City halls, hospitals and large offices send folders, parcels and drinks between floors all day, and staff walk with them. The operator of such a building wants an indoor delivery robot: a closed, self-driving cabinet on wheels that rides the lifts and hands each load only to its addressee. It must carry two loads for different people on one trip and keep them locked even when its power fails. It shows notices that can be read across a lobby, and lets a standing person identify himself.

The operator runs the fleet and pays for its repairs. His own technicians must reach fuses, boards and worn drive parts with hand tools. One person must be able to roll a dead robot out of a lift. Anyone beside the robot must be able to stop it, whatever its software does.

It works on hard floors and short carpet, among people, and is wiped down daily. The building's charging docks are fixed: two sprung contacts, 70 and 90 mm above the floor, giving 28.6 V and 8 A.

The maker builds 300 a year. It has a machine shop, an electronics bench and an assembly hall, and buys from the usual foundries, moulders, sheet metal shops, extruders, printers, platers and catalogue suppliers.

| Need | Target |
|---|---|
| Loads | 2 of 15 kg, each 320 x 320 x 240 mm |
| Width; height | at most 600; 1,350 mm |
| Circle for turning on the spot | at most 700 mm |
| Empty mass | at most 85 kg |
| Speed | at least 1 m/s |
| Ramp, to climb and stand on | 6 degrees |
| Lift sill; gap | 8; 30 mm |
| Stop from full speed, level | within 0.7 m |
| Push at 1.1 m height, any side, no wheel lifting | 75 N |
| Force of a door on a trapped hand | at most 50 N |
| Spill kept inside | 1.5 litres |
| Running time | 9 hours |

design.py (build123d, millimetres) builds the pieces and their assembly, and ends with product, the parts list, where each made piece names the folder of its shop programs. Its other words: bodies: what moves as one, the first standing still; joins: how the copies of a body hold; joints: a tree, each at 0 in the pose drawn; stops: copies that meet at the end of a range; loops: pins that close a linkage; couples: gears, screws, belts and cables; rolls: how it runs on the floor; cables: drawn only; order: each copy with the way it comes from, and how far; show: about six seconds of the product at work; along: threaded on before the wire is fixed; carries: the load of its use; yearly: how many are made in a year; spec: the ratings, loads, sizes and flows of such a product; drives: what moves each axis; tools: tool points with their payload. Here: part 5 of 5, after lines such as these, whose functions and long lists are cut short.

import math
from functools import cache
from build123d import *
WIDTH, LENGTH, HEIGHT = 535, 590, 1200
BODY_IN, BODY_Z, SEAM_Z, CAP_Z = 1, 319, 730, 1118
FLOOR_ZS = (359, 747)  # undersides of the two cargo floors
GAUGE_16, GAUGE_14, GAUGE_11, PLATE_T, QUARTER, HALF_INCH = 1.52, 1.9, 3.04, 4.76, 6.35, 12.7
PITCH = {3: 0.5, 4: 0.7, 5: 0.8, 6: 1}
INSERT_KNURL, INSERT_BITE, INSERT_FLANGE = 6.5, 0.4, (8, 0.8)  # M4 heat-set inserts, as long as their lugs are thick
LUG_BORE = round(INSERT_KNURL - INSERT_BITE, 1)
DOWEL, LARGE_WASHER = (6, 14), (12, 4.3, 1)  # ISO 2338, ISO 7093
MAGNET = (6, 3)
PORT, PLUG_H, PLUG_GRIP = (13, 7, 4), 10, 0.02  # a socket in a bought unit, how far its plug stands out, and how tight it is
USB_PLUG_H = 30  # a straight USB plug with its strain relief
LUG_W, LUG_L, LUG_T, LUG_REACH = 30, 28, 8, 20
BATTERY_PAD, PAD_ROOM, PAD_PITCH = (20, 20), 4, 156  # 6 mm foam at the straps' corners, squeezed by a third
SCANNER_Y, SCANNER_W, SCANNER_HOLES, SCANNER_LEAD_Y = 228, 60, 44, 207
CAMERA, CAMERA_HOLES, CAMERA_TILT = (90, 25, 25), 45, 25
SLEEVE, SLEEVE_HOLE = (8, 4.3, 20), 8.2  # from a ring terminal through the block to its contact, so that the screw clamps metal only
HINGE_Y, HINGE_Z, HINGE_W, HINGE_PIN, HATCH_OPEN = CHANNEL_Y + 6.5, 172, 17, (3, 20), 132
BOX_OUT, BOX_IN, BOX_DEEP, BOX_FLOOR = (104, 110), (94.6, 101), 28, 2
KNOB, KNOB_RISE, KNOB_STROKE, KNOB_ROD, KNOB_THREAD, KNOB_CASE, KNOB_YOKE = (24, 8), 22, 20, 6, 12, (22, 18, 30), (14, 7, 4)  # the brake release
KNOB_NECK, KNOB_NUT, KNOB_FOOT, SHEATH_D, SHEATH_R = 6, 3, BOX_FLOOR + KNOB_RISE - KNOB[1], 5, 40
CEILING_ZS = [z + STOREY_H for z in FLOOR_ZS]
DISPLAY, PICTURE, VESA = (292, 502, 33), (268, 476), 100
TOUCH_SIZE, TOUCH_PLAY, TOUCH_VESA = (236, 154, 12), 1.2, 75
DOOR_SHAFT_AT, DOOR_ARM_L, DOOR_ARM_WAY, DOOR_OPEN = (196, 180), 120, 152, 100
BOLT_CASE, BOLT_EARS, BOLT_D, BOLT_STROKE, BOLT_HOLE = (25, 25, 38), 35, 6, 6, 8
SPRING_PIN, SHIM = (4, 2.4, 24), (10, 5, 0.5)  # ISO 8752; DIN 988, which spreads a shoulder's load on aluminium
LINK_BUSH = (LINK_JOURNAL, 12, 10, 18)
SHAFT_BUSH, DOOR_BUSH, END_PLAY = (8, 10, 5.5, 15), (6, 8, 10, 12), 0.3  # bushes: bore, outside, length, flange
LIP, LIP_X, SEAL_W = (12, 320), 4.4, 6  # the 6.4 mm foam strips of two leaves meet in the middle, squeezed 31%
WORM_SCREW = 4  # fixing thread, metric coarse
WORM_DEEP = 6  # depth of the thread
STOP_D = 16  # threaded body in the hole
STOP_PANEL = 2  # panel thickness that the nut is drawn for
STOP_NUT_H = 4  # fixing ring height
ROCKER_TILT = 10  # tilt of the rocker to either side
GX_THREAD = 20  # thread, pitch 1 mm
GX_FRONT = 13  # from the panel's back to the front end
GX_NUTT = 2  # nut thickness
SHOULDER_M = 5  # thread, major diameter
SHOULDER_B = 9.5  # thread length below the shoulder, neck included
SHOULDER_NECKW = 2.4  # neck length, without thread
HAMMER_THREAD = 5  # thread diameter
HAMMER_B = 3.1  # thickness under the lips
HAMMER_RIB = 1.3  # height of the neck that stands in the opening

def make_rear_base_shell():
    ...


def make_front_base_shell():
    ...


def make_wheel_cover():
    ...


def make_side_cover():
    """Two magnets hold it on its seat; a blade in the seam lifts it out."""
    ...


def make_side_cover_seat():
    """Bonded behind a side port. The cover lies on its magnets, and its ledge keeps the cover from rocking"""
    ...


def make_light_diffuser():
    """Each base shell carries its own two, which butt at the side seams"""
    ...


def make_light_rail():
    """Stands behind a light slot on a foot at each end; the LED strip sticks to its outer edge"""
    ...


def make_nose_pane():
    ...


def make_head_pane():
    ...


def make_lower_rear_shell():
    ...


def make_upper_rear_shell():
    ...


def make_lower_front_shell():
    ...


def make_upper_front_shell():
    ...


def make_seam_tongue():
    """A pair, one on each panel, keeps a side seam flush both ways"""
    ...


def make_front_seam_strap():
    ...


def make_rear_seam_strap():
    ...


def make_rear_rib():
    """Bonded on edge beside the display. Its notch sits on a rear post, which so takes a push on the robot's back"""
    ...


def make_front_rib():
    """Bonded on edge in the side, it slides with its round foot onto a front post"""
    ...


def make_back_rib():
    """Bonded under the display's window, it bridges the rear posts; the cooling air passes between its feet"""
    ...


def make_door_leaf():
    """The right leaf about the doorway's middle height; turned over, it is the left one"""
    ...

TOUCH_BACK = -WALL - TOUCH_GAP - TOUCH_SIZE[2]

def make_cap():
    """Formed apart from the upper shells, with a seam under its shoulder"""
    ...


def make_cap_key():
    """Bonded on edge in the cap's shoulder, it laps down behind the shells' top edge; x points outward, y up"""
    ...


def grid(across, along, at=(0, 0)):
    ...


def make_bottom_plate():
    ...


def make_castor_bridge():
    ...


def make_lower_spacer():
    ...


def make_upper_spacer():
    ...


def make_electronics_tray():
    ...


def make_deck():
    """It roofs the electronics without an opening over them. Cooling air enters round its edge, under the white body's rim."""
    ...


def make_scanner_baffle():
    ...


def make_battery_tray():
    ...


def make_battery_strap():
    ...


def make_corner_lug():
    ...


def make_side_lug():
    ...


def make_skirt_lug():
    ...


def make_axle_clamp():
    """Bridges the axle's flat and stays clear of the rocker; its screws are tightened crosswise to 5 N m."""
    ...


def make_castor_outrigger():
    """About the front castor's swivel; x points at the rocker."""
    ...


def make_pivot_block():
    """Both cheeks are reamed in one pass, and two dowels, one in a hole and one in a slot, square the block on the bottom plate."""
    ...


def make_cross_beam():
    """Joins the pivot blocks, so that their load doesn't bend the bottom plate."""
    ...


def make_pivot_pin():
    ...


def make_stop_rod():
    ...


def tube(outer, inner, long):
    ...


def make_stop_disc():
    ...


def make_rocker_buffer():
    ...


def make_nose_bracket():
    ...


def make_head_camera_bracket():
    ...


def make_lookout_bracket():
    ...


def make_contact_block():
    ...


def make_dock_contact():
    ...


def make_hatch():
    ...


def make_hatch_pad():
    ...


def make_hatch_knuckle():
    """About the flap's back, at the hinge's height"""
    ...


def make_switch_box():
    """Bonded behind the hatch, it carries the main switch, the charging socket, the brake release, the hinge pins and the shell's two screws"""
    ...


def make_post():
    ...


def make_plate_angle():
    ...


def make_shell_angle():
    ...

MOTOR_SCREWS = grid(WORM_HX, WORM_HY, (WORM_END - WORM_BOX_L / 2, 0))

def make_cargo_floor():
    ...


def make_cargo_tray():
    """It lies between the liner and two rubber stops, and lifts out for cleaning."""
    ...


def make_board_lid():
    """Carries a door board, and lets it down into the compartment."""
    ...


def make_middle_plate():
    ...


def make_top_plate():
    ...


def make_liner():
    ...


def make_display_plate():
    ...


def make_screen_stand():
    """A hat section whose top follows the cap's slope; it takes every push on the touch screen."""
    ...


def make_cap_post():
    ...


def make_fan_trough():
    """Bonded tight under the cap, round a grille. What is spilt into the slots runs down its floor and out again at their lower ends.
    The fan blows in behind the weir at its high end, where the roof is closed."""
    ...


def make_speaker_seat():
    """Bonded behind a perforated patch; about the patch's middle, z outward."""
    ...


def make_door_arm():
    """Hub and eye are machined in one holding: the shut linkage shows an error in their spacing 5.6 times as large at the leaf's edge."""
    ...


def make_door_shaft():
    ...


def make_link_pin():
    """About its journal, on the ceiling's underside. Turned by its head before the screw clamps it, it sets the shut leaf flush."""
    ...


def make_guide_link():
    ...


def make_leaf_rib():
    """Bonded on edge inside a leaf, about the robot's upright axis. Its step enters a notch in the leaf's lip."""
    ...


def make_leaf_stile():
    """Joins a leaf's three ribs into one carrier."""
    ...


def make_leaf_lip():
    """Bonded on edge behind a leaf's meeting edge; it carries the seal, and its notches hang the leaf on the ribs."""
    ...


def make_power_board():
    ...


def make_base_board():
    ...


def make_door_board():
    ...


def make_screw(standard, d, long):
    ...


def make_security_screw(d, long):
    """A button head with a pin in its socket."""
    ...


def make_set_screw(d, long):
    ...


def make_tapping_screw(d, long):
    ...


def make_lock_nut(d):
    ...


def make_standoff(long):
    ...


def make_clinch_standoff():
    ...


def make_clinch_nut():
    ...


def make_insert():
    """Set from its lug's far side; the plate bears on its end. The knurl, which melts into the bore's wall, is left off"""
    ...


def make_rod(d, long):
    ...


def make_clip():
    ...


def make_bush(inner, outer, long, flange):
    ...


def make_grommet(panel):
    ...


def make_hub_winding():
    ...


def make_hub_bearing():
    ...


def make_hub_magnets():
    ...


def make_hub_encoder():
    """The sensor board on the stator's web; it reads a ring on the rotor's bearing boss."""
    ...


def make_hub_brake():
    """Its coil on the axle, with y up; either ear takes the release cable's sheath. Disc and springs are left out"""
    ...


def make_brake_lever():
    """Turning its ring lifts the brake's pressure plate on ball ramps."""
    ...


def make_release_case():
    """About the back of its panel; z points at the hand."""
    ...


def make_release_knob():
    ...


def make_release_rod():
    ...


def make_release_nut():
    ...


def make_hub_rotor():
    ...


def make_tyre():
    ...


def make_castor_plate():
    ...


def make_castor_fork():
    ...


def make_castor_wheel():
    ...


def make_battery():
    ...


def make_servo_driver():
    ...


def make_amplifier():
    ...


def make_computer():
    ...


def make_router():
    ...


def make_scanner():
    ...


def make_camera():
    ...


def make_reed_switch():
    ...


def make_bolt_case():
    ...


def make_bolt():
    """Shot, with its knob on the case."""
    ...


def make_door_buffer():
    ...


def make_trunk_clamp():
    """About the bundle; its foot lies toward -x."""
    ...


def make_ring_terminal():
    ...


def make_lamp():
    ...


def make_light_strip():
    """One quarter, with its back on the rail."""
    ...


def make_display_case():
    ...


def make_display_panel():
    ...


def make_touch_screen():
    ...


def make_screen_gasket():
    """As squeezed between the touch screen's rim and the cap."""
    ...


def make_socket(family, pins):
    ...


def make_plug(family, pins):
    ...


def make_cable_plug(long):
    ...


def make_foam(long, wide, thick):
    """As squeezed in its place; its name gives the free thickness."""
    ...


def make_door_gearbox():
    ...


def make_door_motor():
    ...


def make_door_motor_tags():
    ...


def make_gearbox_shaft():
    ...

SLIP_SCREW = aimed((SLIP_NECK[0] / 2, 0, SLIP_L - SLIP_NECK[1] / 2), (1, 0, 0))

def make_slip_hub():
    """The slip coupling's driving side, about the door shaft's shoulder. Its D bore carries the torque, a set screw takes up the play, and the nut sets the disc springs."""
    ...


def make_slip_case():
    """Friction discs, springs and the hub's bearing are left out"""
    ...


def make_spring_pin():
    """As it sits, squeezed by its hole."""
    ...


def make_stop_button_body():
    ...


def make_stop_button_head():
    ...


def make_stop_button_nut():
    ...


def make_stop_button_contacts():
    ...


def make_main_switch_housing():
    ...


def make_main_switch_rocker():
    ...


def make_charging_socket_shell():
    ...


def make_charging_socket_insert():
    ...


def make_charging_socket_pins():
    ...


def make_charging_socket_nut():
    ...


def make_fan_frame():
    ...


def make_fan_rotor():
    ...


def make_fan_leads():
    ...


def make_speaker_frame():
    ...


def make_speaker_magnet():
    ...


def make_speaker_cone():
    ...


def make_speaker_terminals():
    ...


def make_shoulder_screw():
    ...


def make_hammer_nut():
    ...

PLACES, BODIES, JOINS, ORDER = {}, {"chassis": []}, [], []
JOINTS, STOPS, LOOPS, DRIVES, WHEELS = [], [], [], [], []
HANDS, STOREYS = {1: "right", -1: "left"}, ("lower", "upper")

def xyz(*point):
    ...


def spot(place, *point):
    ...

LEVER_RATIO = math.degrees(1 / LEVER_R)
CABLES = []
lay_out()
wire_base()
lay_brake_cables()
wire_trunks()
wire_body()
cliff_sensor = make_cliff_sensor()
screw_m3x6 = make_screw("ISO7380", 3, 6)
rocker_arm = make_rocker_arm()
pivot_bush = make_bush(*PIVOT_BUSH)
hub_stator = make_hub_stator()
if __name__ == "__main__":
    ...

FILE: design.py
    hub_rotor = make_hub_rotor()
    tyre = make_tyre()
    hub_winding = make_hub_winding()
    hub_bearing = make_hub_bearing()
    hub_magnets = make_hub_magnets()
    hub_encoder = make_hub_encoder()
    hub_brake = make_hub_brake()
    brake_lever = make_brake_lever()
    axle_clamp = make_axle_clamp()
    cap_screw_m6x25 = make_screw("ISO4762", 6, 25)
    castor_outrigger = make_castor_outrigger()
    pivot_block = make_pivot_block()
    pivot_pin = make_pivot_pin()
    retaining_clip = make_clip()
    dowel = make_rod(*DOWEL)
    stop_rod = make_stop_rod()
    screw_m5x16 = make_screw("ISO7380", 5, 16)
    rocker_buffer = make_rocker_buffer()
    screw_m6x16 = make_screw("ISO7380", 6, 16)
    stop_disc = make_stop_disc()
    castor_bridge = make_castor_bridge()
    castor_plate = make_castor_plate()
    castor_fork = make_castor_fork()
    castor_wheel = make_castor_wheel()
    lock_nut_m6 = make_lock_nut(6)
    screw_m6x12 = make_screw("ISO7380", 6, 12)
    lower_spacer = make_lower_spacer()
    clinch_nut = make_clinch_nut()
    socket_xt60_2 = make_socket("XT60", 2)
    socket_vh_2 = make_socket("VH", 2)
    socket_xh_2 = make_socket("XH", 2)
    socket_xh_4 = make_socket("XH", 4)
    socket_xh_6 = make_socket("XH", 6)
    socket_vh_4 = make_socket("VH", 4)
    clinch_standoff = make_clinch_standoff()
    plug_xt60_2 = make_plug("XT60", 2)
    plug_vh_2 = make_plug("VH", 2)
    plug_xh_2 = make_plug("XH", 2)
    plug_xh_4 = make_plug("XH", 4)
    plug_xh_6 = make_plug("XH", 6)
    plug_vh_4 = make_plug("VH", 4)
    socket_xh_3 = make_socket("XH", 3)
    socket_xh_5 = make_socket("XH", 5)
    socket_xh_7 = make_socket("XH", 7)
    socket_xh_9 = make_socket("XH", 9)
    plug_xh_3 = make_plug("XH", 3)
    plug_xh_5 = make_plug("XH", 5)
    plug_xh_7 = make_plug("XH", 7)
    plug_xh_9 = make_plug("XH", 9)
    grommet = make_grommet(GAUGE_11)
    screw_m4x10 = make_screw("ISO7380", 4, 10)
    cable_plug = make_cable_plug(PLUG_H)
    screw_m3x8 = make_screw("ISO7380", 3, 8)
    dock_contact = make_dock_contact()
    ring_terminal = make_ring_terminal()
    contact_sleeve = tube(*SLEEVE)
    screw_m4x25 = make_screw("ISO7380", 4, 25)
    screw_m4x30 = make_screw("ISO7380", 4, 30)
    depth_camera = make_camera()
    screw_m4x8 = make_screw("ISO7380", 4, 8)
    stud = make_set_screw(6, 25)
    upper_spacer = make_upper_spacer()
    wheel_cover = make_wheel_cover()
    side_lug = make_side_lug()
    skirt_lug = make_skirt_lug()
    shell_angle = make_shell_angle()
    large_washer = tube(*LARGE_WASHER)
    screw_m4x16 = make_screw("ISO7380", 4, 16)
    screw_m4x12 = make_screw("ISO7380", 4, 12)
    deck_grommet = make_grommet(PLATE_T)
    post = make_post()
    screw_m6x20 = make_screw("ISO7380", 6, 20)
    short_standoff = make_standoff(FLOOR_ZS[0] - BODY_Z)
    screw_m5x10 = make_screw("ISO7380", 5, 10)
    battery_strap = make_battery_strap()
    battery_pad = make_foam(*BATTERY_PAD, PAD_ROOM)
    screw_m4x6 = make_screw("ISO7380", 4, 6)
    screw_m5x8 = make_screw("ISO7380", 5, 8)
    light_strip = make_light_strip()
    light_rail = make_light_rail()
    corner_lug = make_corner_lug()
    side_cover = make_side_cover()
    side_cover_seat = make_side_cover_seat()
    magnet = make_rod(*MAGNET)
    hatch_knuckle = make_hatch_knuckle()
    hatch_screw = make_tapping_screw(2.9, 9.5)
    pad_screw = make_tapping_screw(2.2, 9.5)
    hinge_pin = make_rod(*HINGE_PIN)
    light_diffuser = make_light_diffuser()
    cargo_floor = make_cargo_floor()
    shaft_bush = make_bush(*SHAFT_BUSH)
    hammer_nut = make_hammer_nut()
    plate_angle = make_plate_angle()
    screw_m5x12 = make_screw("ISO7380", 5, 12)
    liner = make_liner()
    cargo_tray = make_cargo_tray()
    trunk_clamp = make_trunk_clamp()
    door_shaft = make_door_shaft()
    door_arm = make_door_arm()
    slip_case = make_slip_case()
    slip_hub = make_slip_hub()
    spring_pin = make_spring_pin()
    set_screw = make_set_screw(4, 5)
    leaf_stile = make_leaf_stile()
    leaf_rib = make_leaf_rib()
    door_bush = make_bush(*DOOR_BUSH)
    shim_ring = tube(*SHIM)
    shoulder_screw = make_shoulder_screw()
    board_lid = make_board_lid()
    door_board = make_door_board()
    lamp = make_lamp()
    door_gearbox = make_door_gearbox()
    gearbox_shaft = make_gearbox_shaft()
    door_motor = make_door_motor()
    door_motor_tags = make_door_motor_tags()
    bolt_case = make_bolt_case()
    bolt = make_bolt()
    door_buffer = make_door_buffer()
    reed_switch = make_reed_switch()
    guide_link = make_guide_link()
    link_bush = make_bush(*LINK_BUSH)
    link_pin = make_link_pin()
    lock_nut_m5 = make_lock_nut(5)
    long_standoff = make_standoff(FLOOR_ZS[1] - CEILING_ZS[0] - GAUGE_11)
    screw_m3x5 = make_screw("ISO7380", 3, 5)
    lookout_bracket = make_lookout_bracket()
    usb_plug = make_cable_plug(USB_PLUG_H)
    cap_post = make_cap_post()
    security_screw = make_security_screw(5, 12)
    insert = make_insert()
    rear_seam_strap = make_rear_seam_strap()
    seam_tongue = make_seam_tongue()
    rear_rib = make_rear_rib()
    front_rib = make_front_rib()
    cap_key = make_cap_key()
    fan_trough = make_fan_trough()
    fan_frame = make_fan_frame()
    fan_rotor = make_fan_rotor()
    fan_leads = make_fan_leads()
    fan_screw = make_tapping_screw(3.5, 22)
    speaker_seat = make_speaker_seat()
    speaker_frame = make_speaker_frame()
    speaker_magnet = make_speaker_magnet()
    speaker_cone = make_speaker_cone()
    speaker_terminals = make_speaker_terminals()
    speaker_screw = make_tapping_screw(2.9, 6.5)
    door_leaf = make_door_leaf()
    leaf_lip = make_leaf_lip()
    door_seal = make_foam(SEAL_W, LIP[1], LIP_X)
    assembly = Compound(children=[
        PLACES["Bottom plate"][0] * make_bottom_plate(),  # Bottom plate-1
        *[place * cliff_sensor for place in PLACES["Cliff sensor"]],  # Cliff sensor
        *[place * screw_m3x6 for place in PLACES["Screw M3x6"]],  # Screw M3x6
        *[place * rocker_arm for place in PLACES["Rocker arm"]],  # Rocker arm
        *[place * pivot_bush for place in PLACES["Pivot bush"]],  # Pivot bush
        *[place * hub_stator for place in PLACES["Hub stator"]],  # Hub stator
        *[place * hub_rotor for place in PLACES["Hub rotor"]],  # Hub rotor
        *[place * tyre for place in PLACES["Tyre"]],  # Tyre
        *[place * hub_winding for place in PLACES["Hub winding"]],  # Hub winding
        *[place * hub_bearing for place in PLACES["Hub bearing"]],  # Hub bearing
        *[place * hub_magnets for place in PLACES["Hub magnets"]],  # Hub magnets
        *[place * hub_encoder for place in PLACES["Hub encoder"]],  # Hub encoder
        *[place * hub_brake for place in PLACES["Hub brake"]],  # Hub brake
        *[place * brake_lever for place in PLACES["Brake lever"]],  # Brake lever
        *[place * axle_clamp for place in PLACES["Axle clamp"]],  # Axle clamp
        *[place * cap_screw_m6x25 for place in PLACES["Cap screw M6x25"]],  # Cap screw M6x25
        *[place * castor_outrigger for place in PLACES["Castor outrigger"]],  # Castor outrigger
        *[place * pivot_block for place in PLACES["Pivot block"]],  # Pivot block
        *[place * pivot_pin for place in PLACES["Pivot pin"]],  # Pivot pin
        *[place * retaining_clip for place in PLACES["Retaining clip"]],  # Retaining clip
        *[place * dowel for place in PLACES["Dowel"]],  # Dowel
        *[place * stop_rod for place in PLACES["Stop rod"]],  # Stop rod
        *[place * screw_m5x16 for place in PLACES["Screw M5x16"]],  # Screw M5x16
        *[place * rocker_buffer for place in PLACES["Rocker buffer"]],  # Rocker buffer
        *[place * screw_m6x16 for place in PLACES["Screw M6x16"]],  # Screw M6x16
        *[place * stop_disc for place in PLACES["Stop disc"]],  # Stop disc
        PLACES["Cross beam"][0] * make_cross_beam(),  # Cross beam-1
        *[place * castor_bridge for place in PLACES["Castor bridge"]],  # Castor bridge
        *[place * castor_plate for place in PLACES["Castor plate"]],  # Castor plate
        *[place * castor_fork for place in PLACES["Castor fork"]],  # Castor fork
        *[place * castor_wheel for place in PLACES["Castor wheel"]],  # Castor wheel
        *[place * lock_nut_m6 for place in PLACES["Lock nut M6"]],  # Lock nut M6
        *[place * screw_m6x12 for place in PLACES["Screw M6x12"]],  # Screw M6x12
        *[place * lower_spacer for place in PLACES["Lower spacer"]],  # Lower spacer
        PLACES["Electronics tray"][0] * make_electronics_tray(),  # Electronics tray-1
        *[place * clinch_nut for place in PLACES["Clinch nut"]],  # Clinch nut
        PLACES["Power board"][0] * make_power_board(),  # Power board-1
        *[place * socket_xt60_2 for place in PLACES["Socket XT60 2"]],  # Socket XT60 2
        *[place * socket_vh_2 for place in PLACES["Socket VH 2"]],  # Socket VH 2
        *[place * socket_xh_2 for place in PLACES["Socket XH 2"]],  # Socket XH 2
        *[place * socket_xh_4 for place in PLACES["Socket XH 4"]],  # Socket XH 4
        PLACES["Socket XH 8"][0] * make_socket("XH", 8),  # Socket XH 8-1
        *[place * socket_xh_6 for place in PLACES["Socket XH 6"]],  # Socket XH 6
        *[place * socket_vh_4 for place in PLACES["Socket VH 4"]],  # Socket VH 4
        PLACES["Socket VH 3"][0] * make_socket("VH", 3),  # Socket VH 3-1
        *[place * clinch_standoff for place in PLACES["Clinch standoff"]],  # Clinch standoff
        *[place * plug_xt60_2 for place in PLACES["Plug XT60 2"]],  # Plug XT60 2
        *[place * plug_vh_2 for place in PLACES["Plug VH 2"]],  # Plug VH 2
        *[place * plug_xh_2 for place in PLACES["Plug XH 2"]],  # Plug XH 2
        *[place * plug_xh_4 for place in PLACES["Plug XH 4"]],  # Plug XH 4
        PLACES["Plug XH 8"][0] * make_plug("XH", 8),  # Plug XH 8-1
        *[place * plug_xh_6 for place in PLACES["Plug XH 6"]],  # Plug XH 6
        *[place * plug_vh_4 for place in PLACES["Plug VH 4"]],  # Plug VH 4
        PLACES["Plug VH 3"][0] * make_plug("VH", 3),  # Plug VH 3-1
        PLACES["Base board"][0] * make_base_board(),  # Base board-1
        *[place * socket_xh_3 for place in PLACES["Socket XH 3"]],  # Socket XH 3
        *[place * socket_xh_5 for place in PLACES["Socket XH 5"]],  # Socket XH 5
        *[place * socket_xh_7 for place in PLACES["Socket XH 7"]],  # Socket XH 7
        *[place * socket_xh_9 for place in PLACES["Socket XH 9"]],  # Socket XH 9
        *[place * plug_xh_3 for place in PLACES["Plug XH 3"]],  # Plug XH 3
        *[place * plug_xh_5 for place in PLACES["Plug XH 5"]],  # Plug XH 5
        *[place * plug_xh_7 for place in PLACES["Plug XH 7"]],  # Plug XH 7
        *[place * plug_xh_9 for place in PLACES["Plug XH 9"]],  # Plug XH 9
        *[place * grommet for place in PLACES["Grommet"]],  # Grommet
        PLACES["Servo driver"][0] * make_servo_driver(),  # Servo driver-1
        *[place * screw_m4x10 for place in PLACES["Screw M4x10"]],  # Screw M4x10
        *[place * cable_plug for place in PLACES["Cable plug"]],  # Cable plug
        PLACES["Laser scanner"][0] * make_scanner(),  # Laser scanner-1
        *[place * screw_m3x8 for place in PLACES["Screw M3x8"]],  # Screw M3x8
        PLACES["Contact block"][0] * make_contact_block(),  # Contact block-1
        *[place * dock_contact for place in PLACES["Dock contact"]],  # Dock contact
        *[place * ring_terminal for place in PLACES["Ring terminal"]],  # Ring terminal
        *[place * contact_sleeve for place in PLACES["Contact sleeve"]],  # Contact sleeve
        *[place * screw_m4x25 for place in PLACES["Screw M4x25"]],  # Screw M4x25
        *[place * screw_m4x30 for place in PLACES["Screw M4x30"]],  # Screw M4x30
        PLACES["Nose bracket"][0] * make_nose_bracket(),  # Nose bracket-1
        *[place * depth_camera for place in PLACES["Depth camera"]],  # Depth camera
        *[place * screw_m4x8 for place in PLACES["Screw M4x8"]],  # Screw M4x8
        *[place * stud for place in PLACES["Stud"]],  # Stud
        *[place * upper_spacer for place in PLACES["Upper spacer"]],  # Upper spacer
        *[place * wheel_cover for place in PLACES["Wheel cover"]],  # Wheel cover
        *[place * side_lug for place in PLACES["Side lug"]],  # Side lug
        *[place * skirt_lug for place in PLACES["Skirt lug"]],  # Skirt lug
        *[place * shell_angle for place in PLACES["Shell angle"]],  # Shell angle
        *[place * large_washer for place in PLACES["Large washer"]],  # Large washer
        *[place * screw_m4x16 for place in PLACES["Screw M4x16"]],  # Screw M4x16
        *[place * screw_m4x12 for place in PLACES["Screw M4x12"]],  # Screw M4x12
        PLACES["Scanner baffle"][0] * make_scanner_baffle(),  # Scanner baffle-1
        PLACES["Deck"][0] * make_deck(),  # Deck-1
        *[place * deck_grommet for place in PLACES["Deck grommet"]],  # Deck grommet
        *[place * post for place in PLACES["Post"]],  # Post
        *[place * screw_m6x20 for place in PLACES["Screw M6x20"]],  # Screw M6x20
        *[place * short_standoff for place in PLACES["Short standoff"]],  # Short standoff
        *[place * screw_m5x10 for place in PLACES["Screw M5x10"]],  # Screw M5x10
        PLACES["Battery tray"][0] * make_battery_tray(),  # Battery tray-1
        PLACES["Battery"][0] * make_battery(),  # Battery-1
        *[place * battery_strap for place in PLACES["Battery strap"]],  # Battery strap
        *[place * battery_pad for place in PLACES["Battery pad"]],  # Battery pad
        *[place * screw_m4x6 for place in PLACES["Screw M4x6"]],  # Screw M4x6
        *[place * screw_m5x8 for place in PLACES["Screw M5x8"]],  # Screw M5x8
        PLACES["Front base shell"][0] * make_front_base_shell(),  # Front base shell-1
        PLACES["Nose pane"][0] * make_nose_pane(),  # Nose pane-1
        *[place * light_strip for place in PLACES["Light strip"]],  # Light strip
        *[place * light_rail for place in PLACES["Light rail"]],  # Light rail
        *[place * corner_lug for place in PLACES["Corner lug"]],  # Corner lug
        PLACES["Rear base shell"][0] * make_rear_base_shell(),  # Rear base shell-1
        *[place * side_cover for place in PLACES["Side cover"]],  # Side cover
        *[place * side_cover_seat for place in PLACES["Side cover seat"]],  # Side cover seat
        PLACES["Hatch"][0] * make_hatch(),  # Hatch-1
        PLACES["Hatch pad"][0] * make_hatch_pad(),  # Hatch pad-1
        *[place * magnet for place in PLACES["Magnet"]],  # Magnet
        *[place * hatch_knuckle for place in PLACES["Hatch knuckle"]],  # Hatch knuckle
        *[place * hatch_screw for place in PLACES["Hatch screw"]],  # Hatch screw
        *[place * pad_screw for place in PLACES["Pad screw"]],  # Pad screw
        PLACES["Switch box"][0] * make_switch_box(),  # Switch box-1
        PLACES["Main switch housing"][0] * make_main_switch_housing(),  # Main switch housing-1
        PLACES["Main switch rocker"][0] * make_main_switch_rocker(),  # Main switch rocker-1
        PLACES["Charging socket shell"][0] * make_charging_socket_shell(),  # Charging socket shell-1
        PLACES["Charging socket insert"][0] * make_charging_socket_insert(),  # Charging socket insert-1
        PLACES["Charging socket pins"][0] * make_charging_socket_pins(),  # Charging socket pins-1
        PLACES["Charging socket nut"][0] * make_charging_socket_nut(),  # Charging socket nut-1
        PLACES["Release case"][0] * make_release_case(),  # Release case-1
        PLACES["Release rod"][0] * make_release_rod(),  # Release rod-1
        PLACES["Release nut"][0] * make_release_nut(),  # Release nut-1
        PLACES["Release knob"][0] * make_release_knob(),  # Release knob-1
        *[place * hinge_pin for place in PLACES["Hinge pin"]],  # Hinge pin
        PLACES["Stop button body"][0] * make_stop_button_body(),  # Stop button body-1
        PLACES["Stop button head"][0] * make_stop_button_head(),  # Stop button head-1
        PLACES["Stop button nut"][0] * make_stop_button_nut(),  # Stop button nut-1
        PLACES["Stop button contacts"][0] * make_stop_button_contacts(),  # Stop button contacts-1
        *[place * light_diffuser for place in PLACES["Light diffuser"]],  # Light diffuser
        *[place * cargo_floor for place in PLACES["Cargo floor"]],  # Cargo floor
        *[place * shaft_bush for place in PLACES["Shaft bush"]],  # Shaft bush
        *[place * hammer_nut for place in PLACES["Hammer nut"]],  # Hammer nut
        *[place * plate_angle for place in PLACES["Plate angle"]],  # Plate angle
        *[place * screw_m5x12 for place in PLACES["Screw M5x12"]],  # Screw M5x12
        *[place * liner for place in PLACES["Liner"]],  # Liner
        *[place * cargo_tray for place in PLACES["Cargo tray"]],  # Cargo tray
        *[place * trunk_clamp for place in PLACES["Trunk clamp"]],  # Trunk clamp
        *[place * door_shaft for place in PLACES["Door shaft"]],  # Door shaft
        *[place * door_arm for place in PLACES["Door arm"]],  # Door arm
        *[place * slip_case for place in PLACES["Slip case"]],  # Slip case
        *[place * slip_hub for place in PLACES["Slip hub"]],  # Slip hub
        *[place * spring_pin for place in PLACES["Spring pin"]],  # Spring pin
        *[place * set_screw for place in PLACES["Set screw"]],  # Set screw
        *[place * leaf_stile for place in PLACES["Leaf stile"]],  # Leaf stile
        *[place * leaf_rib for place in PLACES["Leaf rib"]],  # Leaf rib
        *[place * door_bush for place in PLACES["Door bush"]],  # Door bush
        *[place * shim_ring for place in PLACES["Shim ring"]],  # Shim ring
        *[place * shoulder_screw for place in PLACES["Shoulder screw"]],  # Shoulder screw
        PLACES["Middle plate"][0] * make_middle_plate(),  # Middle plate-1
        *[place * board_lid for place in PLACES["Board lid"]],  # Board lid
        *[place * door_board for place in PLACES["Door board"]],  # Door board
        *[place * lamp for place in PLACES["Lamp"]],  # Lamp
        *[place * door_gearbox for place in PLACES["Door gearbox"]],  # Door gearbox
        *[place * gearbox_shaft for place in PLACES["Gearbox shaft"]],  # Gearbox shaft
        *[place * door_motor for place in PLACES["Door motor"]],  # Door motor
        *[place * door_motor_tags for place in PLACES["Door motor tags"]],  # Door motor tags
        *[place * bolt_case for place in PLACES["Bolt case"]],  # Bolt case
        *[place * bolt for place in PLACES["Bolt"]],  # Bolt
        *[place * door_buffer for place in PLACES["Door buffer"]],  # Door buffer
        *[place * reed_switch for place in PLACES["Reed switch"]],  # Reed switch
        *[place * guide_link for place in PLACES["Guide link"]],  # Guide link
        *[place * link_bush for place in PLACES["Link bush"]],  # Link bush
        *[place * link_pin for place in PLACES["Link pin"]],  # Link pin
        *[place * lock_nut_m5 for place in PLACES["Lock nut M5"]],  # Lock nut M5
        *[place * long_standoff for place in PLACES["Long standoff"]],  # Long standoff
        PLACES["Display case"][0] * make_display_case(),  # Display case-1
        PLACES["Display panel"][0] * make_display_panel(),  # Display panel-1
        PLACES["Display plate"][0] * make_display_plate(),  # Display plate-1
        PLACES["Top plate"][0] * make_top_plate(),  # Top plate-1
        PLACES["Computer"][0] * make_computer(),  # Computer-1
        *[place * screw_m3x5 for place in PLACES["Screw M3x5"]],  # Screw M3x5
        *[place * lookout_bracket for place in PLACES["Lookout bracket"]],  # Lookout bracket
        *[place * usb_plug for place in PLACES["USB plug"]],  # USB plug
        PLACES["Router"][0] * make_router(),  # Router-1
        PLACES["Amplifier"][0] * make_amplifier(),  # Amplifier-1
        PLACES["Head camera bracket"][0] * make_head_camera_bracket(),  # Head camera bracket-1
        PLACES["Cap"][0] * make_cap(),  # Cap-1
        PLACES["Touch screen"][0] * make_touch_screen(),  # Touch screen-1
        PLACES["Screen gasket"][0] * make_screen_gasket(),  # Screen gasket-1
        PLACES["Screen stand"][0] * make_screen_stand(),  # Screen stand-1
        *[place * cap_post for place in PLACES["Cap post"]],  # Cap post
        *[place * security_screw for place in PLACES["Security screw"]],  # Security screw
        *[place * insert for place in PLACES["Insert"]],  # Insert
        *[place * rear_seam_strap for place in PLACES["Rear seam strap"]],  # Rear seam strap
        *[place * seam_tongue for place in PLACES["Seam tongue"]],  # Seam tongue
        *[place * rear_rib for place in PLACES["Rear rib"]],  # Rear rib
        *[place * front_rib for place in PLACES["Front rib"]],  # Front rib
        *[place * cap_key for place in PLACES["Cap key"]],  # Cap key
        PLACES["Lower rear shell"][0] * make_lower_rear_shell(),  # Lower rear shell-1
        *[place * fan_trough for place in PLACES["Fan trough"]],  # Fan trough
        *[place * fan_frame for place in PLACES["Fan frame"]],  # Fan frame
        *[place * fan_rotor for place in PLACES["Fan rotor"]],  # Fan rotor
        *[place * fan_leads for place in PLACES["Fan leads"]],  # Fan leads
        *[place * fan_screw for place in PLACES["Fan screw"]],  # Fan screw
        PLACES["Upper rear shell"][0] * make_upper_rear_shell(),  # Upper rear shell-1
        *[place * speaker_seat for place in PLACES["Speaker seat"]],  # Speaker seat
        *[place * speaker_frame for place in PLACES["Speaker frame"]],  # Speaker frame
        *[place * speaker_magnet for place in PLACES["Speaker magnet"]],  # Speaker magnet
        *[place * speaker_cone for place in PLACES["Speaker cone"]],  # Speaker cone
        *[place * speaker_terminals for place in PLACES["Speaker terminals"]],  # Speaker terminals
        *[place * speaker_screw for place in PLACES["Speaker screw"]],  # Speaker screw
        PLACES["Lower front shell"][0] * make_lower_front_shell(),  # Lower front shell-1
        PLACES["Front seam strap"][0] * make_front_seam_strap(),  # Front seam strap-1
        PLACES["Back rib"][0] * make_back_rib(),  # Back rib-1
        PLACES["Upper front shell"][0] * make_upper_front_shell(),  # Upper front shell-1
        PLACES["Head pane"][0] * make_head_pane(),  # Head pane-1
        *[place * door_leaf for place in PLACES["Door leaf"]],  # Door leaf
        *[place * leaf_lip for place in PLACES["Leaf lip"]],  # Leaf lip
        *[place * door_seal for place in PLACES["Door seal"]],  # Door seal
    ])

WHITE, GREY, BLACK, OPAL = "#f2f1f4 plastic", "#46484d plastic", "black plastic", "white plastic"
SHEET, BAR, PROFILE, STEEL, FREE_CUTTING = "aluminium 5052-H32", "aluminium 6061-T6", "aluminium 6063-T6", "mild steel S235", "free-cutting steel 11SMnPb30"


def made(material, finish, *names):
    return {name: {"folder": name.lower().replace(" ", "_"), "material": material, "finish": finish} for name in names}


def unit(title, *parts):
    """A bought unit; each part is (name, material, finish, grams, its threads...)."""
    return {name: {"bought": title, "material": material, "finish": finish, "grams": grams, **({"threads": threads} if threads else {})} for name, material, finish, grams, *threads in parts}


def thread(d, start, end, at=(0, 0), male=False):
    return {"male": male, "d": d, "pitch": PITCH.get(d, 1), "from": [*at, start], "to": [*at, end]}


product = {
    "name": "Indoor delivery robot",
    "yearly": 300,
    "pieces": {
        **made("ABS", WHITE, "Lower rear shell", "Upper rear shell", "Lower front shell", "Upper front shell", "Cap", "Door leaf", "Leaf rib", "Leaf stile", "Leaf lip", "Liner", "Hatch pad", "Corner lug", "Side lug", "Light rail", "Cargo tray"),
        **made("ABS", WHITE, "Front seam strap", "Rear seam strap", "Seam tongue", "Front rib", "Rear rib", "Back rib", "Cap key"),
        **made("ABS", GREY, "Rear base shell", "Front base shell", "Wheel cover", "Side cover", "Side cover seat", "Hatch", "Hatch knuckle", "Switch box", "Skirt lug"),
        **made("ABS", BLACK, "Scanner baffle", "Fan trough", "Speaker seat"),
        **made("PC", OPAL, "Light diffuser"),
        **made("acrylic", "clear", "Nose pane", "Head pane"),
        **made(STEEL, "black paint", "Bottom plate"),
        **made(STEEL, "zinc steel", "Castor bridge", "Castor outrigger", "Stop disc", "Battery tray", "Battery strap", "Axle clamp", "Plate angle", "Shell angle", "Nose bracket", "Head camera bracket", "Lookout bracket"),
        **made(FREE_CUTTING, "zinc steel", "Lower spacer", "Upper spacer", "Stop rod"),
        **made("stainless steel 303", "stainless steel", "Pivot pin", "Link pin"),
        **made(SHEET, "black paint", "Deck", "Electronics tray"),
        **made(SHEET, "aluminium", "Cargo floor", "Middle plate", "Top plate", "Display plate", "Board lid", "Screen stand", "Cross beam"),
        **made(BAR, "aluminium", "Rocker arm", "Pivot block", "Door shaft", "Guide link", "Cap post"),
        **made(PROFILE, "aluminium", "Post", "Door arm"),
        **made("acetal (POM)", BLACK, "Contact block"),
        **made("brass C360", "nickel", "Dock contact"),
        **made("FR4", "green plastic", "Power board", "Base board", "Door board"),
        **unit(
            "brushless hub servo motor 6.5 inch, 24 V 200 W, 7 N m, with Hall sensors, 4096-count encoder, sealed 6003 bearings and a spring-applied brake of 6.5 N m with hand release",
            ("Hub stator", "steel", "steel", 1250), ("Hub winding", "copper", "copper", 120), ("Hub bearing", "bearing steel", "steel", 40), ("Hub rotor", "aluminium and steel", "black paint", 1300),
            ("Hub magnets", "neodymium", "nickel", 140), ("Hub encoder", "FR4", "green plastic", 6), ("Hub brake", "steel", "zinc steel", 650), ("Brake lever", "steel", "zinc steel", 48), ("Tyre", "rubber", "black rubber", 430),
        ),
        **unit("swivel castor 75 mm, polyurethane, double ball race, 60 kg", ("Castor plate", "steel", "zinc steel", 115), ("Castor fork", "steel", "zinc steel", 160), ("Castor wheel", "PA6 with a polyurethane tread", "grey plastic", 105)),
        **unit(
            "worm gear motor 24 V 10 rpm, 3.5 N m, 58 x 40, shaft 8 mm",
            ("Door gearbox", "zinc alloy", "zinc alloy", 230, *[thread(WORM_SCREW, 0, -WORM_DEEP, p) for p in MOTOR_SCREWS]), ("Door motor", "nickel steel", "nickel", 160), ("Door motor tags", "brass", "brass", 0.22), ("Gearbox shaft", "steel", "steel", 18.7),
        ),
        **unit(
            "friction slip coupling 32 x 46, 0.5 to 5 N m, set to 2.8, bores 8 D and 12",
            ("Slip case", "steel", "blackened steel", 105), ("Slip hub", "steel", "zinc steel", 50, {**thread(4, 0, 0), "from": xyz(SLIP_SCREW.position), "to": xyz(spot(SLIP_SCREW, 0, 0, -5))}),
        ),
        **unit("solenoid bolt 24 V 2 W continuous, spring locked, drawn when on, with release knob, stroke 6 mm, side load 1000 N", ("Bolt case", "steel and copper", "zinc steel", 110), ("Bolt", "stainless steel", "stainless steel", 7)),
        **unit(
            "latching pull knob for two Bowden cables, stroke 20 mm, with a 1 NC switch, 3 A",
            ("Release case", "zinc alloy", "zinc alloy", 55, thread(KNOB_THREAD, 0, KNOB_NECK, male=True)), ("Release nut", "steel", "zinc steel", 3, thread(KNOB_THREAD, 0, KNOB_NUT)),
            ("Release rod", "stainless steel", "stainless steel", 14, thread(KNOB_ROD, KNOB_FOOT, KNOB_FOOT + KNOB_ROD, male=True)), ("Release knob", "PA6", "yellow plastic", 4, thread(KNOB_ROD, KNOB_FOOT, KNOB_FOOT + KNOB_ROD)),
        ),
        **unit("lithium-ion battery pack 25.4 V 44.1 Ah, with protection board (BMS) and thermistor", ("Battery", "cells in an ABS case", "#2450a0 plastic", 8000)),
        **unit("dual hub servo driver 24 V, 2 x 15 A, 30 A peak, CAN, two brake outputs", ("Servo driver", "aluminium", "black paint", 430)),
        **unit("2D laser scanner 12 V 4 W, 20 m, Ethernet", ("Laser scanner", "aluminium and PC", BLACK, 260, *[thread(3, 0, 7, p) for p in grid(SCANNER_HOLES, SCANNER_HOLES)])),
        **unit("stereo depth camera 90 x 25 x 25 with inertial unit, USB 5 V 2 W", ("Depth camera", "aluminium", "black paint", 75, *[thread(3, 0, 5, p) for p in grid(CAMERA_HOLES, 0)])),
        **unit("time-of-flight infrared range sensor, 20 to 4000 mm, 5 V 0.1 W", ("Cliff sensor", "ABS", BLACK, 5)),

        **unit("embedded computer 24 V 35 W, with fan, CAN, Ethernet, USB and two video outputs", ("Computer", "aluminium", "dark grey paint", 850)),
        **unit("Wi-Fi and LTE router with two antennas, USB 5 V 3 W", ("Router", "aluminium", "black paint", 160)),
        **unit("USB audio amplifier 5 V, 2 x 3 W", ("Amplifier", "aluminium", "black paint", 45)),
        **unit("open-frame LCD monitor 21.5 inch, 12 V 18 W, VESA 100", ("Display case", "steel", "black paint", 2800, *[thread(4, 0, 9, p) for p in grid(VESA, VESA)]), ("Display panel", "glass", "#4db4e6 plastic", 640)),
        **unit("touch screen 10.1 inch, USB-C 5 V 5 W, VESA 75", ("Touch screen", "glass and steel", BLACK, 560, *[thread(4, TOUCH_BACK, TOUCH_BACK + 7, p) for p in grid(TOUCH_VESA, TOUCH_VESA)])),
        **unit("self-adhesive panel gasket of the touch screen, extra-soft silicone foam 4.5 x 3.2", ("Screen gasket", "foam", "dark grey rubber", 1.8)),
        **unit("addressable RGB COB LED strip 24 V 1.5 W, 8 mm, self-adhesive, with plug-in tails", ("Light strip", "polyimide", OPAL, 8)),
        **unit("LED light bar 24 V 2 W", ("Lamp", "aluminium and PC", OPAL, 45)),
        **unit("reed switch with a screw flange, normally open, 0.5 A", ("Reed switch", "PA6", BLACK, 3)),
        **unit(
            "emergency stop button 16 mm, 30 mm head, twist release, 2 NC",
            ("Stop button body", "pa6", BLACK, 5, thread(STOP_D, -9.5, -0.5, male=True)), ("Stop button head", "pa6", "#b3121f plastic", 6), ("Stop button nut", "pa6", "grey plastic", 1.5, thread(STOP_D, -STOP_PANEL - STOP_NUT_H, -STOP_PANEL)), ("Stop button contacts", "pa6", "grey plastic", 5),
        ),
        **unit("rectangular rocker switch 21 x 15, cut-out 19.2 x 13, 1-pole, 6 A", ("Main switch housing", "pa66", BLACK, 2.8), ("Main switch rocker", "pa66", BLACK, 0.9)),
        **unit(
            "GX aviation connector, 20 mm panel socket, 2 pins, 250 V, 10 A",
            ("Charging socket shell", "zinc alloy, nickel plated", "nickel", 14.9, thread(GX_THREAD, 0, GX_FRONT, male=True)), ("Charging socket insert", "phenolic", BLACK, 2.4), ("Charging socket pins", "brass, silver plated", "brass", 1.54), ("Charging socket nut", "brass, nickel plated", "nickel", 2.4, thread(GX_THREAD, BOX_FLOOR, BOX_FLOOR + GX_NUTT)),
        ),
        **unit("axial fan 50 x 50 x 15, 24 V, 21 m3/h", ("Fan frame", "pbt, glass-filled", BLACK, 18.6), ("Fan rotor", "pbt, glass-filled, on a steel ring magnet", "dark grey plastic", 12.8), ("Fan leads", "copper wire in pvc", "red plastic", 0.17)),
        **unit("full-range loudspeaker 40 x 40 x 18, 8 ohm, 3 W", ("Speaker frame", "zinc steel", "zinc steel", 27), ("Speaker magnet", "hard ferrite", "black ferrite", 16), ("Speaker cone", "paper", "black paper", 0.8), ("Speaker terminals", "tinned brass on fibre board", "tin", 0.38)),
        **unit("flanged polymer plain bearing 12 x 14 x 12", ("Pivot bush", "PA6", "dark grey plastic", 1)),
        **unit("flanged polymer plain bearing 10 x 12 x 10", ("Link bush", "PA6", "dark grey plastic", 0.7)),
        **unit("flanged polymer plain bearing 8 x 10 x 5.5", ("Shaft bush", "PA6", "dark grey plastic", 0.4)),
        **unit("flanged polymer plain bearing 6 x 8 x 10", ("Door bush", "PA6", "dark grey plastic", 0.4)),
        **unit("hollow rubber buffer 30 x 20, 70 Shore A", ("Rocker buffer", "rubber", "black rubber", 17)),
        **unit("push-in rubber grommet, 30 mm hole, 3 mm panel", ("Grommet", "rubber", "black rubber", 3.4)),
        **unit("push-in rubber grommet, 30 mm hole, 5 mm panel", ("Deck grommet", "rubber", "black rubber", 4)),
        **unit("screw-on rubber buffer 12 x 8, with a steel washer inside", ("Door buffer", "rubber", "black rubber", 1)),
        **unit("self-adhesive open-cell foam strip 6 x 6.4", ("Door seal", "foam", "dark grey rubber", 1)),
        **unit("self-adhesive foam pad 20 x 20 x 6", ("Battery pad", "foam", "dark grey rubber", 0.35)),
        **unit("self-adhesive stand-off cable clamp for a 20 mm bundle", ("Trunk clamp", "PA66", OPAL, 3)),
        **unit("bare ring terminal 2.5 mm2, M4", ("Ring terminal", "copper, tinned", "tin", 1.2)),
        **unit("brass spacer sleeve 8 x 4.3 x 20, tinned", ("Contact sleeve", "brass, tinned", "tin", 6)),
        **unit("moulded plug of a ready-made USB lead, 0.2 m", ("USB plug", "PVC and tinned brass", BLACK, 6)),
        **unit("moulded plug of a ready-made lead", ("Cable plug", "PVC and tinned brass", BLACK, 3)),
        **{name: {"bought": "{1} {0}, {2} pins".format(*name.split()), "material": "PA66 and tinned brass", "finish": "yellow plastic" if "XT60" in name else OPAL} for name in PLACES if name.startswith(("Socket", "Plug"))},
        **unit("hexagon standoff M5 x 55, female-female", ("Long standoff", "steel", "zinc steel", 21, thread(5, 0, 10), thread(5, 55, 45))),
        **unit("hexagon standoff M5 x 40, female-female", ("Short standoff", "steel", "zinc steel", 15, thread(5, 0, 10), thread(5, 40, 30))),
        **unit("shoulder screw 6 x 12, M5, ISO 7379, 12.9", ("Shoulder screw", "alloy steel 12.9", "blackened steel", 6.4, thread(SHOULDER_M, -SHOULDER_NECKW, -SHOULDER_B, male=True))),
        **unit("hammer nut with spring leaf for profile 20, slot 6, M5, steel", ("Hammer nut", "mild steel", "zinc steel", 1, thread(HAMMER_THREAD, HAMMER_RIB, -HAMMER_B))),
        **{name: {"bought": name.replace("Screw", "ISO7380")} for name in PLACES if name.startswith("Screw")},
        "Cap screw M6x25": {"bought": "ISO4762 M6x25"},
        **unit("tamper-resistant button head screw M5 x 12, pin hexagon, self-sealing", ("Security screw", "stainless steel", "stainless steel", 2.8, thread(5, 0, -12, male=True))),
        "Stud": {"bought": "ISO4026 M6x25"},
        "Set screw": {"bought": "ISO4026 M4x5"},
        **unit("slotted spring pin ISO 8752 4 x 24, heavy duty", ("Spring pin", "spring steel", "blackened steel", 1.4)),
        **unit("shim ring 5 x 10 x 0.5, DIN 988", ("Shim ring", "steel strip, cold rolled", "steel", 0.23)),
        "Hatch screw": {"bought": "TAPPING 2.9x9.5"},
        "Fan screw": {"bought": "TAPPING 3.5x22"},
        "Pad screw": {"bought": "TAPPING 2.2x9.5"},
        "Speaker screw": {"bought": "TAPPING 2.9x6.5"},
        "Lock nut M5": {"bought": "ISO7040 M5"},
        "Lock nut M6": {"bought": "ISO7040 M6"},
        "Clinch nut": {"bought": "CLINCH M4"},
        **unit(f"flanged heat-set insert M4 x {LUG_T}, knurl {INSERT_KNURL} for a {LUG_BORE} hole", ("Insert", "brass", "brass", 1.5, thread(4, 0, -LUG_T - INSERT_FLANGE[1]))),
        **unit("large washer M4, 12 x 1, ISO 7093", ("Large washer", "steel", "zinc steel", 0.8)),
        "Clinch standoff": {"bought": "STANDOFF M3x10"},
        "Retaining clip": {"bought": "DIN6799 9"},
        "Hinge pin": {"bought": "ISO2338 3x20"},
        "Dowel": {"bought": "ISO2338 6x14"},
        "Magnet": {"bought": "MAGNET 6x3"},
    },
    "bodies": BODIES,
    "joins": JOINS,  # "glue" is solvent cement between ABS pieces, adhesive on magnets, pins, panes and diffusers, and their own tape on foam, clamps and LED strips
    "joints": JOINTS,
    "stops": STOPS,
    "loops": LOOPS,
    "couples": [{"follows": f"{hand} brake lever", "drive": "brake release", "ratio": round(LEVER_RATIO, 2), "cable": True} for hand in HANDS.values()],
    "drives": DRIVES,
    "rolls": {"along": [0, 1, 0], "wheels": WHEELS},
    "tools": [{"on": f"Cargo floor-{k + 1}", "at": [0, 0, z + GAUGE_11], "payload_kg": 15} for k, z in enumerate(FLOOR_ZS)],
    "carries": [{"on": [f"Cargo floor-{k}"], "newtons": 150} for k in (1, 2)],
    # Rails
    #   Battery, 25.4 V, 40 A fuse: 6 mm2 pair to the power board. Charging socket and dock contacts, 28.6 V 8 A, each feed it through
    #     a 1.5 mm2 pair and an ideal diode, so that their metal is dead until a charger is on. Both are sensed; the cord locks the drives out.
    #   Drives, 25.4 V, 17 A rated: two stop relays in series, 6 mm2 pair to the servo driver, which draws 30 A at most and so gives
    #     its peak torque below 1 m/s only. Before it closes the second relay, the base board switches on a fused 7 W precharge resistor
    #     for 0.5 s at most. The cord holds both off without software.
    #   Doors, 25.4 V 2 A: fused from behind the first stop relay, so that the stop button cuts it too and the doors have full volts
    #     on the cord; the fifth core of the purple bus.
    #   System, 25.4 V 6 A: the main switch's relay; orange leads to the computer and the base board, and the purple bus
    #     (supply and CAN) from there to both door boards and the computer.
    #   12 V 3 A: converter on the power board; orange leads to the display and the laser scanner.
    #   5 V: the computer's USB for cameras, touch screen, router and amplifier; 5 and 3.3 V from a converter on each controller board.
    # Loads and inputs
    #   Hub motors with Hall sensors and encoders: servo driver; a black cable through each axle. The same cable feeds each
    #     brake from the driver's brake output, so that the brakes close when the drives' rail drops.
    #   Servo driver: CAN from the base board, purple. Driver and computer end the bus with their own resistors.
    #   Stop button: each of its two contacts breaks the coil of one stop relay; four yellow wires. The brake release's switch breaks both.
    #     It and the main switch: a pair each to the power board.
    #   Relay and precharge enables, weld check, rail volts, stop and charger signals: a grey lead between power board and base board.
    #   Six cliff sensors: base board's analogue inputs, grey. Light strips: base board, three wires a side, with a plug-in link at each side seam.
    #   Door motors, limited to 0.4 A: an H-bridge each on their door board, a pair each. Reed switches: door board, grey.
    #   Bolts, lamps and fans: low-side switches on the door boards; brown leads, white leads, and pairs.
    #   Laser scanner: Ethernet, green. Cameras: USB, blue. Display: HDMI, and touch screen: USB-C, black. Loudspeakers: amplifier, a pair each.
    "cables": CABLES,
    "order": ORDER,
    "show": [
        {"move": {"hatch": 110}, "seconds": 0.5},
        {"move": {"main switch": 2 * ROCKER_TILT}, "seconds": 0.2},
        {"light": True, "seconds": 0.1},
        {"move": {"hatch": 0}, "seconds": 0.4},
        {"move": {drive["joint"]: BOLT_STROKE for drive in DRIVES if "bolt" in drive["joint"]}, "seconds": 0.2},
        {"move": {drive["joint"]: DOOR_OPEN for drive in DRIVES if "door" in drive["joint"]}, "seconds": 2.1},
        {"move": {drive["joint"]: 0 for drive in DRIVES if "door" in drive["joint"]}, "seconds": 2.1},
        {"move": {drive["joint"]: 0 for drive in DRIVES if "bolt" in drive["joint"]}, "seconds": 0.2},
        {"move": {"roll": 600, "right fan": 3600, "left fan": 3600}, "seconds": 1.5},
    ],
    "spec": {
        "size": [WIDTH, LENGTH, HEIGHT],
        "grams": 67000,
        "volts": 25.4,
        "run_hours": 9,
        "mates": [["Display plate-1", "VESA 100"], ["Screen stand-1", "VESA 75"]],
    },
}
